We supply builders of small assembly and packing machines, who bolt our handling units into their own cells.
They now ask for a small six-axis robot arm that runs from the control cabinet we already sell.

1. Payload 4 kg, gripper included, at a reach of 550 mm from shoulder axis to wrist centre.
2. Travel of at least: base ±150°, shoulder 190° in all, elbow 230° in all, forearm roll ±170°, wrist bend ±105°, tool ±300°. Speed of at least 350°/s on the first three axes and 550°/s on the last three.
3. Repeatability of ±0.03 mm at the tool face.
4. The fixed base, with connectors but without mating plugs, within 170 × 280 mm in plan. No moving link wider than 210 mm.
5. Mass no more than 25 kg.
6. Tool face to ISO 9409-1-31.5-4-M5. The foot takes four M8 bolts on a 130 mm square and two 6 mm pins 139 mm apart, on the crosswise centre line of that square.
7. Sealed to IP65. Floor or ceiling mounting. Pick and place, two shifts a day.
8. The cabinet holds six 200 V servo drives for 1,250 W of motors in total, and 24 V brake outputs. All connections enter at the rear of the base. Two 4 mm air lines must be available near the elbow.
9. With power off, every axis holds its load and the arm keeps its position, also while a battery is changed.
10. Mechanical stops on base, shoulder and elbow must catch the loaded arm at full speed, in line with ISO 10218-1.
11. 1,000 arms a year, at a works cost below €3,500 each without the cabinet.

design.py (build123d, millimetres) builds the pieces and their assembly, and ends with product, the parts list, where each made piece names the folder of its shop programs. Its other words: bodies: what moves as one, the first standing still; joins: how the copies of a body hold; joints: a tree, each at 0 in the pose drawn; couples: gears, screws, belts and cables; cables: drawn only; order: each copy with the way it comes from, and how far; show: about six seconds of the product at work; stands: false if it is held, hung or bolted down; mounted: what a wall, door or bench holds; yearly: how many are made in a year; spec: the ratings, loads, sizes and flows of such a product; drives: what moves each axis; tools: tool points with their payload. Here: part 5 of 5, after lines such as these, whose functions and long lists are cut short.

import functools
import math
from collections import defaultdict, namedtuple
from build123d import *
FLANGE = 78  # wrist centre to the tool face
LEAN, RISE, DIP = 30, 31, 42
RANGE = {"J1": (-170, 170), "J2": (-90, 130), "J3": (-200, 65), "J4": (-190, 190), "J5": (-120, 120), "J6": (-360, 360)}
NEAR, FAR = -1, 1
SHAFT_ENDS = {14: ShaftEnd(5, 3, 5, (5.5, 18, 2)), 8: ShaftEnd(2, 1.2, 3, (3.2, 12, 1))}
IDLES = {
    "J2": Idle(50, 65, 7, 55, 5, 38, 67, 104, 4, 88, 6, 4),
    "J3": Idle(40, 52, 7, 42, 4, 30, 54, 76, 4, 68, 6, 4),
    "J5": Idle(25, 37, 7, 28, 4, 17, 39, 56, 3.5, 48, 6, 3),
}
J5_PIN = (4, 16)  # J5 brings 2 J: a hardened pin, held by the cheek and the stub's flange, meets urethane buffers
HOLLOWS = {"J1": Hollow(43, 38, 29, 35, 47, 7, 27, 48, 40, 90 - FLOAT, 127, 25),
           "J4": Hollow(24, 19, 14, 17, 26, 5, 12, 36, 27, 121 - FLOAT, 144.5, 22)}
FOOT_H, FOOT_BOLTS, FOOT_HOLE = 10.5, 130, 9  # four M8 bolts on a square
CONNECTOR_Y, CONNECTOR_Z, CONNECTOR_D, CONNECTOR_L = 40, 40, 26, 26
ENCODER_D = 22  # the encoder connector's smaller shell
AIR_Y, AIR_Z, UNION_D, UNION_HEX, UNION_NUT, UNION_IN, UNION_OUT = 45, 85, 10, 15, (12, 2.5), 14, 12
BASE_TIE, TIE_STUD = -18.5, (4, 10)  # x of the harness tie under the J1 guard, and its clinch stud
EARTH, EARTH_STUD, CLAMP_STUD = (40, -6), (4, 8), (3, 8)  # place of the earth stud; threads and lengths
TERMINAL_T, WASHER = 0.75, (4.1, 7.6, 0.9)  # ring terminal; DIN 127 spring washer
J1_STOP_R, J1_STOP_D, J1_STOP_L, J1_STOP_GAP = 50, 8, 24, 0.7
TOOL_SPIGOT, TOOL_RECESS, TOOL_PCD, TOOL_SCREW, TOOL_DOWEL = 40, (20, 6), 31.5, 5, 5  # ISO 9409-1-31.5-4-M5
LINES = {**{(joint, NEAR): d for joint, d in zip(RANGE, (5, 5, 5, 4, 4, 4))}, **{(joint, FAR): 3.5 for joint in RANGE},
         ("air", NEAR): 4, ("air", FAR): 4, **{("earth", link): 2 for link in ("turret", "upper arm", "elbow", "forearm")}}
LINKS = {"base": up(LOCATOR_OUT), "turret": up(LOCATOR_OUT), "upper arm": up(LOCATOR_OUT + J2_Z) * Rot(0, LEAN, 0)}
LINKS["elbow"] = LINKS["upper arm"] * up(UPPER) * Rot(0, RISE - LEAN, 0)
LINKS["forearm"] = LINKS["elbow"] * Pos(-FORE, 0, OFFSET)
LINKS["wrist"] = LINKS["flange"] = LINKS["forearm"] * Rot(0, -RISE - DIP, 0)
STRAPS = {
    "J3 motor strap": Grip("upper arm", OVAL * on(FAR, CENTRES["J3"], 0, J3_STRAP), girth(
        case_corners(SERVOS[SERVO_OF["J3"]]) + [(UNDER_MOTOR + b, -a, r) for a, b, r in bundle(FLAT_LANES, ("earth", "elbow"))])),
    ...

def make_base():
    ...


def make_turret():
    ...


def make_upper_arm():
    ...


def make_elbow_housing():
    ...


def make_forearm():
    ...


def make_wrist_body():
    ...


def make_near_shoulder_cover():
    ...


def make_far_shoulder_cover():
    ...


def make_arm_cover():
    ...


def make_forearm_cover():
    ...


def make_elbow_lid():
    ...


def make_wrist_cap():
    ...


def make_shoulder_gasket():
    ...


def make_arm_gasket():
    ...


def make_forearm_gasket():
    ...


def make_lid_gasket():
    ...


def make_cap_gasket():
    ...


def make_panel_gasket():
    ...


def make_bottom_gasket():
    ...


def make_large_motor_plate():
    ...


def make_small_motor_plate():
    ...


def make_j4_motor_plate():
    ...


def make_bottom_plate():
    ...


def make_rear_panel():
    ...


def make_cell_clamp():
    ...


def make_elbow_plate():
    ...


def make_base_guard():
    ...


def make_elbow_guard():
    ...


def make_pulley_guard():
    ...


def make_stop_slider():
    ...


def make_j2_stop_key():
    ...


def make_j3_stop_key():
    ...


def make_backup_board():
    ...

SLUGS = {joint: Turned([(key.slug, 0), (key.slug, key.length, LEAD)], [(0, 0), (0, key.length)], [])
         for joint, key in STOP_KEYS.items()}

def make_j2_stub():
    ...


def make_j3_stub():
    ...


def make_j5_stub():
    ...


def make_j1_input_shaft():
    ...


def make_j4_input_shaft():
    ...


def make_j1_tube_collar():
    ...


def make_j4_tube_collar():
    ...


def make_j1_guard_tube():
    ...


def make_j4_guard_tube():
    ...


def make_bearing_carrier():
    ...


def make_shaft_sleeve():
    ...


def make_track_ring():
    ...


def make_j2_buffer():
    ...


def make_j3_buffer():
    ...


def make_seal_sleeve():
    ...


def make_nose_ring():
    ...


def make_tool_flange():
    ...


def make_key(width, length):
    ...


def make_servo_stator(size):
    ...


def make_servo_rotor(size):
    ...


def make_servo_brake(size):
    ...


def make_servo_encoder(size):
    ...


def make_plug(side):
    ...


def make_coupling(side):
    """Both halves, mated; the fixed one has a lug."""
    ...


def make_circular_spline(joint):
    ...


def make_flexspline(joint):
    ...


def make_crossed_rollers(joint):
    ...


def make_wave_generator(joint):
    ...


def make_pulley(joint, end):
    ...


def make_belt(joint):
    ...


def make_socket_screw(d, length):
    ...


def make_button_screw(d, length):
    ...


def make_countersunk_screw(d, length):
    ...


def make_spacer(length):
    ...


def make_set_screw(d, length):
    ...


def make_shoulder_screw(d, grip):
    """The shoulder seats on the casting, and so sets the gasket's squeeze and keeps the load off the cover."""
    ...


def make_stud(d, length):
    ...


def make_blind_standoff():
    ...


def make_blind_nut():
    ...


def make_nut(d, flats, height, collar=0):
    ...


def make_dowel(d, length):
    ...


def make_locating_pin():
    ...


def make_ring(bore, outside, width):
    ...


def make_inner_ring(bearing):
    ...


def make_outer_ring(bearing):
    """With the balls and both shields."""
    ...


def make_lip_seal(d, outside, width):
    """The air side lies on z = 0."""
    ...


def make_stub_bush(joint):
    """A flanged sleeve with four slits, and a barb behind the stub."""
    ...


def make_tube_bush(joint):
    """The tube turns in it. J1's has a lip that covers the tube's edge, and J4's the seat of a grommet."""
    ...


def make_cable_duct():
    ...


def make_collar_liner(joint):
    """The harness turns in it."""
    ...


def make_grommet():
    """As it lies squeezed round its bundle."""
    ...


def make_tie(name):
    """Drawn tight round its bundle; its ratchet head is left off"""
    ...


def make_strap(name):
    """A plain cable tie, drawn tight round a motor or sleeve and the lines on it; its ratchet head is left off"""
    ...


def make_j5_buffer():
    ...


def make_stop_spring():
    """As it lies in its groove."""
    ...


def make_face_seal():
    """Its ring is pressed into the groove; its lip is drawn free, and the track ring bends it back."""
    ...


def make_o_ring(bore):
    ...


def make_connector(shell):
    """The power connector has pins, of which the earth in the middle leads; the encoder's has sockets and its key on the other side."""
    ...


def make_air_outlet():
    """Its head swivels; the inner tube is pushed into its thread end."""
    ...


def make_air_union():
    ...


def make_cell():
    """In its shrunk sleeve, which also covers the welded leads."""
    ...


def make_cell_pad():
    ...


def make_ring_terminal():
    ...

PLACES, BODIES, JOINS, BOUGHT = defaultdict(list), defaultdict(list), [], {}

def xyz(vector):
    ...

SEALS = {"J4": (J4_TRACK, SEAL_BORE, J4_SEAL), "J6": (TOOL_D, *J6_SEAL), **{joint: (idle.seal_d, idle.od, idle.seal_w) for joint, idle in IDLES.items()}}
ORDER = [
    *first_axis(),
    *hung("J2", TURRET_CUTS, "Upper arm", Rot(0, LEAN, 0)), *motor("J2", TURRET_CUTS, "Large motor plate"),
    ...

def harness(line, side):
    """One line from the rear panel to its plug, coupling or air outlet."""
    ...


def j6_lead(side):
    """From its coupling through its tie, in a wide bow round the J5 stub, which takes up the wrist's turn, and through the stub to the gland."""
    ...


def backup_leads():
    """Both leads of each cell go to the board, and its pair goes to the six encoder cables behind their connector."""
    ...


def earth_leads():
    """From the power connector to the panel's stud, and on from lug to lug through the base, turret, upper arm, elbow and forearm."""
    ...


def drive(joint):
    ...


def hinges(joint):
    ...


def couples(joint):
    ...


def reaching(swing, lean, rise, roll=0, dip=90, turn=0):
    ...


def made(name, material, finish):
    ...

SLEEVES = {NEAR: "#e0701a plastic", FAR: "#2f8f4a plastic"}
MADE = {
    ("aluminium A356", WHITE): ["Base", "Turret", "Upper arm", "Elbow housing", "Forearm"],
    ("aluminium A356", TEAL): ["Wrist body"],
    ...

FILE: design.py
if __name__ == "__main__":
    assembly = Compound(children=[
        PLACES["Base"][0] * make_base(),  # Base-1
        PLACES["Turret"][0] * make_turret(),  # Turret-1
        PLACES["Upper arm"][0] * make_upper_arm(),  # Upper arm-1
        PLACES["Elbow housing"][0] * make_elbow_housing(),  # Elbow housing-1
        PLACES["Forearm"][0] * make_forearm(),  # Forearm-1
        PLACES["Wrist body"][0] * make_wrist_body(),  # Wrist body-1
        PLACES["Near shoulder cover"][0] * make_near_shoulder_cover(),  # Near shoulder cover-1
        PLACES["Far shoulder cover"][0] * make_far_shoulder_cover(),  # Far shoulder cover-1
        *[at * make_arm_cover() for at in PLACES["Arm cover"]],  # Arm cover
        *[at * make_forearm_cover() for at in PLACES["Forearm cover"]],  # Forearm cover
        PLACES["Elbow lid"][0] * make_elbow_lid(),  # Elbow lid-1
        PLACES["Wrist cap"][0] * make_wrist_cap(),  # Wrist cap-1
        *[at * make_shoulder_gasket() for at in PLACES["Shoulder gasket"]],  # Shoulder gasket
        *[at * make_arm_gasket() for at in PLACES["Arm gasket"]],  # Arm gasket
        *[at * make_forearm_gasket() for at in PLACES["Forearm gasket"]],  # Forearm gasket
        PLACES["Lid gasket"][0] * make_lid_gasket(),  # Lid gasket-1
        PLACES["Cap gasket"][0] * make_cap_gasket(),  # Cap gasket-1
        PLACES["Panel gasket"][0] * make_panel_gasket(),  # Panel gasket-1
        PLACES["Bottom gasket"][0] * make_bottom_gasket(),  # Bottom gasket-1
        *[at * make_large_motor_plate() for at in PLACES["Large motor plate"]],  # Large motor plate
        PLACES["Small motor plate"][0] * make_small_motor_plate(),  # Small motor plate-1
        PLACES["J4 motor plate"][0] * make_j4_motor_plate(),  # J4 motor plate-1
        PLACES["J2 stop key"][0] * make_j2_stop_key(),  # J2 stop key-1
        PLACES["J3 stop key"][0] * make_j3_stop_key(),  # J3 stop key-1
        PLACES["Bottom plate"][0] * make_bottom_plate(),  # Bottom plate-1
        PLACES["Cell clamp"][0] * make_cell_clamp(),  # Cell clamp-1
        PLACES["Base guard"][0] * make_base_guard(),  # Base guard-1
        PLACES["Elbow guard"][0] * make_elbow_guard(),  # Elbow guard-1
        PLACES["Pulley guard"][0] * make_pulley_guard(),  # Pulley guard-1
        PLACES["Stop slider"][0] * make_stop_slider(),  # Stop slider-1
        PLACES["Rear panel"][0] * make_rear_panel(),  # Rear panel-1
        PLACES["Elbow plate"][0] * make_elbow_plate(),  # Elbow plate-1
        PLACES["Bearing carrier"][0] * make_bearing_carrier(),  # Bearing carrier-1
        PLACES["Shaft sleeve"][0] * make_shaft_sleeve(),  # Shaft sleeve-1
        PLACES["Nose ring"][0] * make_nose_ring(),  # Nose ring-1
        PLACES["J2 stub"][0] * make_j2_stub(),  # J2 stub-1
        PLACES["J3 stub"][0] * make_j3_stub(),  # J3 stub-1
        PLACES["J5 stub"][0] * make_j5_stub(),  # J5 stub-1
        PLACES["Seal sleeve"][0] * make_seal_sleeve(),  # Seal sleeve-1
        PLACES["J1 input shaft"][0] * make_j1_input_shaft(),  # J1 input shaft-1
        PLACES["J4 input shaft"][0] * make_j4_input_shaft(),  # J4 input shaft-1
        PLACES["Tool flange"][0] * make_tool_flange(),  # Tool flange-1
        PLACES["J1 tube collar"][0] * make_j1_tube_collar(),  # J1 tube collar-1
        PLACES["J4 tube collar"][0] * make_j4_tube_collar(),  # J4 tube collar-1
        PLACES["J1 guard tube"][0] * make_j1_guard_tube(),  # J1 guard tube-1
        PLACES["J4 guard tube"][0] * make_j4_guard_tube(),  # J4 guard tube-1
        PLACES["Track ring"][0] * make_track_ring(),  # Track ring-1
        PLACES["Backup board"][0] * make_backup_board(),  # Backup board-1
        PLACES["J1 face seal"][0] * make_face_seal(),  # J1 face seal-1
        PLACES["J1 circular spline"][0] * make_circular_spline("J1"),  # J1 circular spline-1
        PLACES["J1 flexspline"][0] * make_flexspline("J1"),  # J1 flexspline-1
        PLACES["J1 output bearing"][0] * make_crossed_rollers("J1"),  # J1 output bearing-1
        PLACES["J1 wave generator"][0] * make_wave_generator("J1"),  # J1 wave generator-1
        PLACES["J1 bearing outer ring"][0] * make_outer_ring(HOLLOWS["J1"]),  # J1 bearing outer ring-1
        PLACES["J1 bearing inner ring"][0] * make_inner_ring(HOLLOWS["J1"]),  # J1 bearing inner ring-1
        PLACES["J1 reducer pulley"][0] * make_pulley("J1", 1),  # J1 reducer pulley-1
        PLACES["J1 motor pulley"][0] * make_pulley("J1", 0),  # J1 motor pulley-1
        PLACES["J1 belt"][0] * make_belt("J1"),  # J1 belt-1
        PLACES["J1 tube bush"][0] * make_tube_bush("J1"),  # J1 tube bush-1
        PLACES["J1 collar liner"][0] * make_collar_liner("J1"),  # J1 collar liner-1
        *[at * make_j2_buffer() for at in PLACES["J2 buffer"]],  # J2 buffer
        PLACES["J2 circular spline"][0] * make_circular_spline("J2"),  # J2 circular spline-1
        PLACES["J2 flexspline"][0] * make_flexspline("J2"),  # J2 flexspline-1
        PLACES["J2 output bearing"][0] * make_crossed_rollers("J2"),  # J2 output bearing-1
        PLACES["J2 wave generator"][0] * make_wave_generator("J2"),  # J2 wave generator-1
        PLACES["J2 reducer pulley"][0] * make_pulley("J2", 1),  # J2 reducer pulley-1
        PLACES["J2 motor pulley"][0] * make_pulley("J2", 0),  # J2 motor pulley-1
        PLACES["J2 belt"][0] * make_belt("J2"),  # J2 belt-1
        PLACES["J2 cable bush"][0] * make_stub_bush("J2"),  # J2 cable bush-1
        PLACES["J2 bearing outer ring"][0] * make_outer_ring(IDLES["J2"]),  # J2 bearing outer ring-1
        PLACES["J2 bearing inner ring"][0] * make_inner_ring(IDLES["J2"]),  # J2 bearing inner ring-1
        PLACES["J2 lip seal"][0] * make_lip_seal(*SEALS["J2"]),  # J2 lip seal-1
        *[at * make_j3_buffer() for at in PLACES["J3 buffer"]],  # J3 buffer
        PLACES["J3 circular spline"][0] * make_circular_spline("J3"),  # J3 circular spline-1
        PLACES["J3 flexspline"][0] * make_flexspline("J3"),  # J3 flexspline-1
        PLACES["J3 output bearing"][0] * make_crossed_rollers("J3"),  # J3 output bearing-1
        PLACES["J3 wave generator"][0] * make_wave_generator("J3"),  # J3 wave generator-1
        PLACES["J3 reducer pulley"][0] * make_pulley("J3", 1),  # J3 reducer pulley-1
        PLACES["J3 motor pulley"][0] * make_pulley("J3", 0),  # J3 motor pulley-1
        PLACES["J3 belt"][0] * make_belt("J3"),  # J3 belt-1
        PLACES["J3 cable bush"][0] * make_stub_bush("J3"),  # J3 cable bush-1
        PLACES["J3 bearing outer ring"][0] * make_outer_ring(IDLES["J3"]),  # J3 bearing outer ring-1
        PLACES["J3 bearing inner ring"][0] * make_inner_ring(IDLES["J3"]),  # J3 bearing inner ring-1
        PLACES["J3 lip seal"][0] * make_lip_seal(*SEALS["J3"]),  # J3 lip seal-1
        PLACES["J4 circular spline"][0] * make_circular_spline("J4"),  # J4 circular spline-1
        PLACES["J4 flexspline"][0] * make_flexspline("J4"),  # J4 flexspline-1
        PLACES["J4 output bearing"][0] * make_crossed_rollers("J4"),  # J4 output bearing-1
        PLACES["J4 wave generator"][0] * make_wave_generator("J4"),  # J4 wave generator-1
        PLACES["J4 bearing outer ring"][0] * make_outer_ring(HOLLOWS["J4"]),  # J4 bearing outer ring-1
        PLACES["J4 bearing inner ring"][0] * make_inner_ring(HOLLOWS["J4"]),  # J4 bearing inner ring-1
        PLACES["J4 lip seal"][0] * make_lip_seal(*SEALS["J4"]),  # J4 lip seal-1
        PLACES["J4 motor pulley"][0] * make_pulley("J4", 0),  # J4 motor pulley-1
        PLACES["J4 reducer pulley"][0] * make_pulley("J4", 1),  # J4 reducer pulley-1
        PLACES["J4 belt"][0] * make_belt("J4"),  # J4 belt-1
        PLACES["J4 tube bush"][0] * make_tube_bush("J4"),  # J4 tube bush-1
        PLACES["J4 collar liner"][0] * make_collar_liner("J4"),  # J4 collar liner-1
        *[at * make_grommet() for at in PLACES["J4 grommet"]],  # J4 grommet
        *[at * make_j5_buffer() for at in PLACES["J5 buffer"]],  # J5 buffer
        PLACES["J5 circular spline"][0] * make_circular_spline("J5"),  # J5 circular spline-1
        PLACES["J5 flexspline"][0] * make_flexspline("J5"),  # J5 flexspline-1
        PLACES["J5 output bearing"][0] * make_crossed_rollers("J5"),  # J5 output bearing-1
        PLACES["J5 wave generator"][0] * make_wave_generator("J5"),  # J5 wave generator-1
        PLACES["J5 reducer pulley"][0] * make_pulley("J5", 1),  # J5 reducer pulley-1
        PLACES["J5 motor pulley"][0] * make_pulley("J5", 0),  # J5 motor pulley-1
        PLACES["J5 belt"][0] * make_belt("J5"),  # J5 belt-1
        PLACES["J5 cable bush"][0] * make_stub_bush("J5"),  # J5 cable bush-1
        PLACES["J5 bearing outer ring"][0] * make_outer_ring(IDLES["J5"]),  # J5 bearing outer ring-1
        PLACES["J5 bearing inner ring"][0] * make_inner_ring(IDLES["J5"]),  # J5 bearing inner ring-1
        PLACES["J5 lip seal"][0] * make_lip_seal(*SEALS["J5"]),  # J5 lip seal-1
        PLACES["J6 circular spline"][0] * make_circular_spline("J6"),  # J6 circular spline-1
        PLACES["J6 flexspline"][0] * make_flexspline("J6"),  # J6 flexspline-1
        PLACES["J6 output bearing"][0] * make_crossed_rollers("J6"),  # J6 output bearing-1
        PLACES["J6 wave generator"][0] * make_wave_generator("J6"),  # J6 wave generator-1
        PLACES["J6 lip seal"][0] * make_lip_seal(*SEALS["J6"]),  # J6 lip seal-1
        *[at * make_air_outlet() for at in PLACES["Air outlet"]],  # Air outlet
        *[at * make_air_union() for at in PLACES["Air union"]],  # Air union
        *[at * make_cell() for at in PLACES["Backup cell"]],  # Backup cell
        PLACES["Cable duct"][0] * make_cable_duct(),  # Cable duct-1
        PLACES["Cell pad"][0] * make_cell_pad(),  # Cell pad-1
        *[at * make_ring_terminal() for at in PLACES["Earth terminal"]],  # Earth terminal
        PLACES["Encoder connector"][0] * make_connector(ENCODER_D),  # Encoder connector-1
        PLACES["Encoder coupling"][0] * make_coupling(FAR),  # Encoder coupling-1
        *[at * make_plug(FAR) for at in PLACES["Encoder plug"]],  # Encoder plug
        *[at * make_locating_pin() for at in PLACES["Locating pin"]],  # Locating pin
        PLACES["Power connector"][0] * make_connector(CONNECTOR_D),  # Power connector-1
        PLACES["Power coupling"][0] * make_coupling(NEAR),  # Power coupling-1
        *[at * make_plug(NEAR) for at in PLACES["Power plug"]],  # Power plug
        PLACES["Servo 50 W brake"][0] * make_servo_brake("50 W"),  # Servo 50 W brake-1
        PLACES["Servo 50 W encoder"][0] * make_servo_encoder("50 W"),  # Servo 50 W encoder-1
        PLACES["Servo 50 W rotor"][0] * make_servo_rotor("50 W"),  # Servo 50 W rotor-1
        PLACES["Servo 50 W stator"][0] * make_servo_stator("50 W"),  # Servo 50 W stator-1
        *[at * make_servo_brake("100 W") for at in PLACES["Servo 100 W brake"]],  # Servo 100 W brake
        *[at * make_servo_encoder("100 W") for at in PLACES["Servo 100 W encoder"]],  # Servo 100 W encoder
        *[at * make_servo_rotor("100 W") for at in PLACES["Servo 100 W rotor"]],  # Servo 100 W rotor
        *[at * make_servo_stator("100 W") for at in PLACES["Servo 100 W stator"]],  # Servo 100 W stator
        PLACES["Servo 200 W brake"][0] * make_servo_brake("200 W"),  # Servo 200 W brake-1
        PLACES["Servo 200 W encoder"][0] * make_servo_encoder("200 W"),  # Servo 200 W encoder-1
        PLACES["Servo 200 W rotor"][0] * make_servo_rotor("200 W"),  # Servo 200 W rotor-1
        PLACES["Servo 200 W stator"][0] * make_servo_stator("200 W"),  # Servo 200 W stator-1
        *[at * make_servo_brake("400 W") for at in PLACES["Servo 400 W brake"]],  # Servo 400 W brake
        *[at * make_servo_encoder("400 W") for at in PLACES["Servo 400 W encoder"]],  # Servo 400 W encoder
        *[at * make_servo_rotor("400 W") for at in PLACES["Servo 400 W rotor"]],  # Servo 400 W rotor
        *[at * make_servo_stator("400 W") for at in PLACES["Servo 400 W stator"]],  # Servo 400 W stator
        *[at * make_stop_spring() for at in PLACES["Stop spring"]],  # Stop spring
        PLACES["Base tie"][0] * make_tie("Base tie"),  # Base tie-1
        PLACES["Turret tie"][0] * make_tie("Turret tie"),  # Turret tie-1
        PLACES["Upper arm tie"][0] * make_tie("Upper arm tie"),  # Upper arm tie-1
        PLACES["Power lead tie"][0] * make_tie("Power lead tie"),  # Power lead tie-1
        PLACES["Encoder lead tie"][0] * make_tie("Encoder lead tie"),  # Encoder lead tie-1
        PLACES["J3 motor strap"][0] * make_strap("J3 motor strap"),  # J3 motor strap-1
        PLACES["Sleeve strap"][0] * make_strap("Sleeve strap"),  # Sleeve strap-1
        PLACES["J5 motor strap"][0] * make_strap("J5 motor strap"),  # J5 motor strap-1
        *[at * make_blind_nut() for at in PLACES["Blind nut"]],  # Blind nut
        *[at * make_blind_standoff() for at in PLACES["Blind standoff"]],  # Blind standoff
        *[at * make_button_screw(3, 5) for at in PLACES["Button screw M3x5"]],  # Button screw M3x5
        *[at * make_button_screw(3, 6) for at in PLACES["Button screw M3x6"]],  # Button screw M3x6
        *[at * make_button_screw(3, 8) for at in PLACES["Button screw M3x8"]],  # Button screw M3x8
        *[at * make_button_screw(3, 10) for at in PLACES["Button screw M3x10"]],  # Button screw M3x10
        PLACES["Button screw M4x5"][0] * make_button_screw(4, 5),  # Button screw M4x5-1
        *[at * make_button_screw(4, 8) for at in PLACES["Button screw M4x8"]],  # Button screw M4x8
        *[at * make_button_screw(4, 10) for at in PLACES["Button screw M4x10"]],  # Button screw M4x10
        *[at * make_button_screw(4, 12) for at in PLACES["Button screw M4x12"]],  # Button screw M4x12
        *[at * make_button_screw(5, 12) for at in PLACES["Button screw M5x12"]],  # Button screw M5x12
        *[at * make_stud(*CLAMP_STUD) for at in PLACES["Clamp stud"]],  # Clamp stud
        *[at * make_countersunk_screw(3, 8) for at in PLACES["Countersunk screw M3x8"]],  # Countersunk screw M3x8
        *[at * make_dowel(3, 10) for at in PLACES["Dowel 3x10"]],  # Dowel 3x10
        PLACES["Dowel 5x10"][0] * make_dowel(5, 10),  # Dowel 5x10-1
        PLACES["Earth stud"][0] * make_stud(*EARTH_STUD),  # Earth stud-1
        *[at * make_ring(*SHAFT_ENDS[8].washer) for at in PLACES["End washer M3"]],  # End washer M3
        *[at * make_ring(*SHAFT_ENDS[14].washer) for at in PLACES["End washer M5"]],  # End washer M5
        *[at * make_key(2, 6) for at in PLACES["Key 2x6"]],  # Key 2x6
        *[at * make_key(2, 12) for at in PLACES["Key 2x12"]],  # Key 2x12
        *[at * make_key(5, 12) for at in PLACES["Key 5x12"]],  # Key 5x12
        *[at * make_nut(3, 5.5, 2.4, 1.6) for at in PLACES["Lock nut M3"]],  # Lock nut M3
        PLACES["Lock nut M4"][0] * make_nut(4, 7, 3.2, 1.8),  # Lock nut M4-1
        PLACES["Nut M4"][0] * make_nut(4, 7, 3.2),  # Nut M4-1
        *[at * make_o_ring(10) for at in PLACES["O-ring 10"]],  # O-ring 10
        *[at * make_o_ring(24) for at in PLACES["O-ring 24"]],  # O-ring 24
        PLACES["O-ring 36.5"][0] * make_o_ring(36.5),  # O-ring 36.5-1
        PLACES["O-ring 41.5"][0] * make_o_ring(41.5),  # O-ring 41.5-1
        *[at * make_o_ring(47.5) for at in PLACES["O-ring 47.5"]],  # O-ring 47.5
        PLACES["O-ring 49.5"][0] * make_o_ring(49.5),  # O-ring 49.5-1
        PLACES["O-ring 51.5"][0] * make_o_ring(51.5),  # O-ring 51.5-1
        *[at * make_o_ring(57.5) for at in PLACES["O-ring 57.5"]],  # O-ring 57.5
        PLACES["O-ring 64.5"][0] * make_o_ring(64.5),  # O-ring 64.5-1
        PLACES["O-ring 69.5"][0] * make_o_ring(69.5),  # O-ring 69.5-1
        PLACES["O-ring 73.5"][0] * make_o_ring(73.5),  # O-ring 73.5-1
        PLACES["O-ring 79.5"][0] * make_o_ring(79.5),  # O-ring 79.5-1
        *[at * make_o_ring(85.5) for at in PLACES["O-ring 85.5"]],  # O-ring 85.5
        PLACES["O-ring 127.5"][0] * make_o_ring(127.5),  # O-ring 127.5-1
        *[at * make_set_screw(3, 3) for at in PLACES["Set screw M3x3"]],  # Set screw M3x3
        *[at * make_set_screw(3, 4) for at in PLACES["Set screw M3x4"]],  # Set screw M3x4
        *[at * make_set_screw(4, 5) for at in PLACES["Set screw M4x5"]],  # Set screw M4x5
        PLACES["Set screw M8x6"][0] * make_set_screw(8, 6),  # Set screw M8x6-1
        *[at * make_shoulder_screw(3, 2.5) for at in PLACES["Shoulder screw M3x2.5"]],  # Shoulder screw M3x2.5
        *[at * make_shoulder_screw(3, 4) for at in PLACES["Shoulder screw M3x4"]],  # Shoulder screw M3x4
        *[at * make_shoulder_screw(4, 3) for at in PLACES["Shoulder screw M4x3"]],  # Shoulder screw M4x3
        *[at * make_shoulder_screw(4, 4) for at in PLACES["Shoulder screw M4x4"]],  # Shoulder screw M4x4
        *[at * make_socket_screw(2, 8) for at in PLACES["Socket screw M2x8"]],  # Socket screw M2x8
        *[at * make_socket_screw(3, 8) for at in PLACES["Socket screw M3x8"]],  # Socket screw M3x8
        *[at * make_socket_screw(3, 10) for at in PLACES["Socket screw M3x10"]],  # Socket screw M3x10
        *[at * make_socket_screw(3, 12) for at in PLACES["Socket screw M3x12"]],  # Socket screw M3x12
        *[at * make_socket_screw(3, 18) for at in PLACES["Socket screw M3x18"]],  # Socket screw M3x18
        *[at * make_socket_screw(4, 8) for at in PLACES["Socket screw M4x8"]],  # Socket screw M4x8
        *[at * make_socket_screw(4, 10) for at in PLACES["Socket screw M4x10"]],  # Socket screw M4x10
        *[at * make_socket_screw(4, 12) for at in PLACES["Socket screw M4x12"]],  # Socket screw M4x12
        *[at * make_socket_screw(4, 14) for at in PLACES["Socket screw M4x14"]],  # Socket screw M4x14
        *[at * make_socket_screw(4, 16) for at in PLACES["Socket screw M4x16"]],  # Socket screw M4x16
        *[at * make_socket_screw(5, 16) for at in PLACES["Socket screw M5x16"]],  # Socket screw M5x16
        *[at * make_socket_screw(5, 20) for at in PLACES["Socket screw M5x20"]],  # Socket screw M5x20
        *[at * make_spacer(22) for at in PLACES["Spacer M3x22"]],  # Spacer M3x22
        *[at * make_spacer(25) for at in PLACES["Spacer M3x25"]],  # Spacer M3x25
        *[at * make_ring(*WASHER) for at in PLACES["Spring washer"]],  # Spring washer
        *[at * make_button_screw(3, 8) for at in PLACES["Stainless button screw M3x8"]],  # Stainless button screw M3x8
        PLACES["Stainless socket screw M5x8"][0] * make_socket_screw(5, 8),  # Stainless socket screw M5x8-1
        PLACES["Stop pin 4x16"][0] * make_dowel(*J5_PIN),  # Stop pin 4x16-1
        PLACES["Stop pin 8x24"][0] * make_dowel(J1_STOP_D, J1_STOP_L),  # Stop pin 8x24-1
        PLACES["Tie stud"][0] * make_stud(*TIE_STUD),  # Tie stud-1
        *[at * make_nut(UNION_D, *UNION_NUT) for at in PLACES["Union nut"]],  # Union nut
        PLACES["Washer M5"][0] * make_ring(5.3, 10, 1),  # Washer M5-1
    ])

product = {
    "name": "Six-axis robot arm",
    "yearly": 1000,
    "pieces": {**{name: made(name, *kind) for kind, names in MADE.items() for name in names}, **BOUGHT},
    "bodies": {body: BODIES[body] for body in [*LINKS, *sorted(set(BODIES) - set(LINKS))]},
    "joins": JOINS,
    # Each axis runs through its whole range. Where two together would bring the forearm to the base or the floor, the controller stops them.
    "joints": [hinge for joint in RANGE for hinge in hinges(joint)],
    "couples": [couple for joint in RANGE for couple in couples(joint)],
    "drives": [drive(joint) for joint in RANGE],
    "tools": [{"on": "Tool flange-1", "at": xyz((LINKS["flange"] * Pos(-FLANGE, 0, 0)).position), "payload_kg": 4}],
    # The controller stands in its own cabinet and holds the six drives, the brake outputs and the two-channel stop circuit,
    # which takes the torque off all drives and lets the brakes close. Its two cables end at the rear connectors.
    # Motor rail: 200 V three-phase from one drive a motor; 8.5 A peak on J1 and J2, 4.5 A on J3, 2.7 A on J4 and J5, 1.8 A on J6.
    # Brake rail: 24 V from one output a brake, 0.3 A each. Both run from the power connector, with earth, in one orange line a servo:
    # six twisted 600 V ETFE cores in a thin sleeve, of 0.5 mm2 (1.4 across) for J1 to J3 and of 0.25 mm2 (1.1 across) for J4 to J6.
    # The power connector's 37 pins are 18 phases, 12 brake cores, 6 motor earths and the bonding wire.
    # Encoder rail: 5 V, 0.1 A each, and the serial pair to that motor's drive; from the encoder connector, in one screened green line a servo.
    # Backup rail: 3.6 V, 0.6 mA, from the two cells through the backup board to a third pair in every encoder line.
    # The drives and the brake outputs limit the current in their cables; a diode and a resistor on the board guard each cell.
    # Earth: a 1.5 mm2 bonding wire from the power connector to the rear panel, base, turret, upper arm, elbow and forearm, each with a screw
    # of its own; the wrist has it through its servo's frame. The site's bonding lead goes under the M5 screw on top of the rear box.
    # Air: two blue tubes from the rear panel to the outlets on the elbow.
    "cables": [
        *[{"d": LINES[line, side], "finish": "#3a7bd5 plastic" if line == "air" else SLEEVES[side], "through": harness(line, side)}
          for line, side in LINES if line != "earth"],
        *[{"d": LINES["J6", side], "finish": SLEEVES[side], "through": j6_lead(side)} for side in (NEAR, FAR)],
        *backup_leads(),
        *earth_leads(),
    ],
    "order": ORDER,
    "show": [
        {"move": reaching(-90, -25, 0), "seconds": 1.0},
        {"move": reaching(-90, -48, -22), "seconds": 0.5},
        {"move": reaching(-90, -25, 0), "seconds": 0.5},
        {"move": reaching(0, 10, 25, 90, 20, 90), "seconds": 0.9},
        {"move": reaching(90, -25, 0, 0, 90, 180), "seconds": 0.9},
        {"move": reaching(90, -48, -22, 0, 90, 180), "seconds": 0.5},
        {"move": reaching(90, -25, 0, 0, 90, 180), "seconds": 0.5},
        {"move": reaching(0, LEAN, RISE, 0, DIP), "seconds": 1.2},
    ],
    "spec": {"grams": 25000, "volts": 200, "watts": 1250, "ip": 65, "mates": [["Tool flange-1", f"PCD {TOOL_PCD}"], ["Base-1", f"holes {FOOT_BOLTS}"]]},
    "stands": False,
    "mounted": ["Base-1"],
}
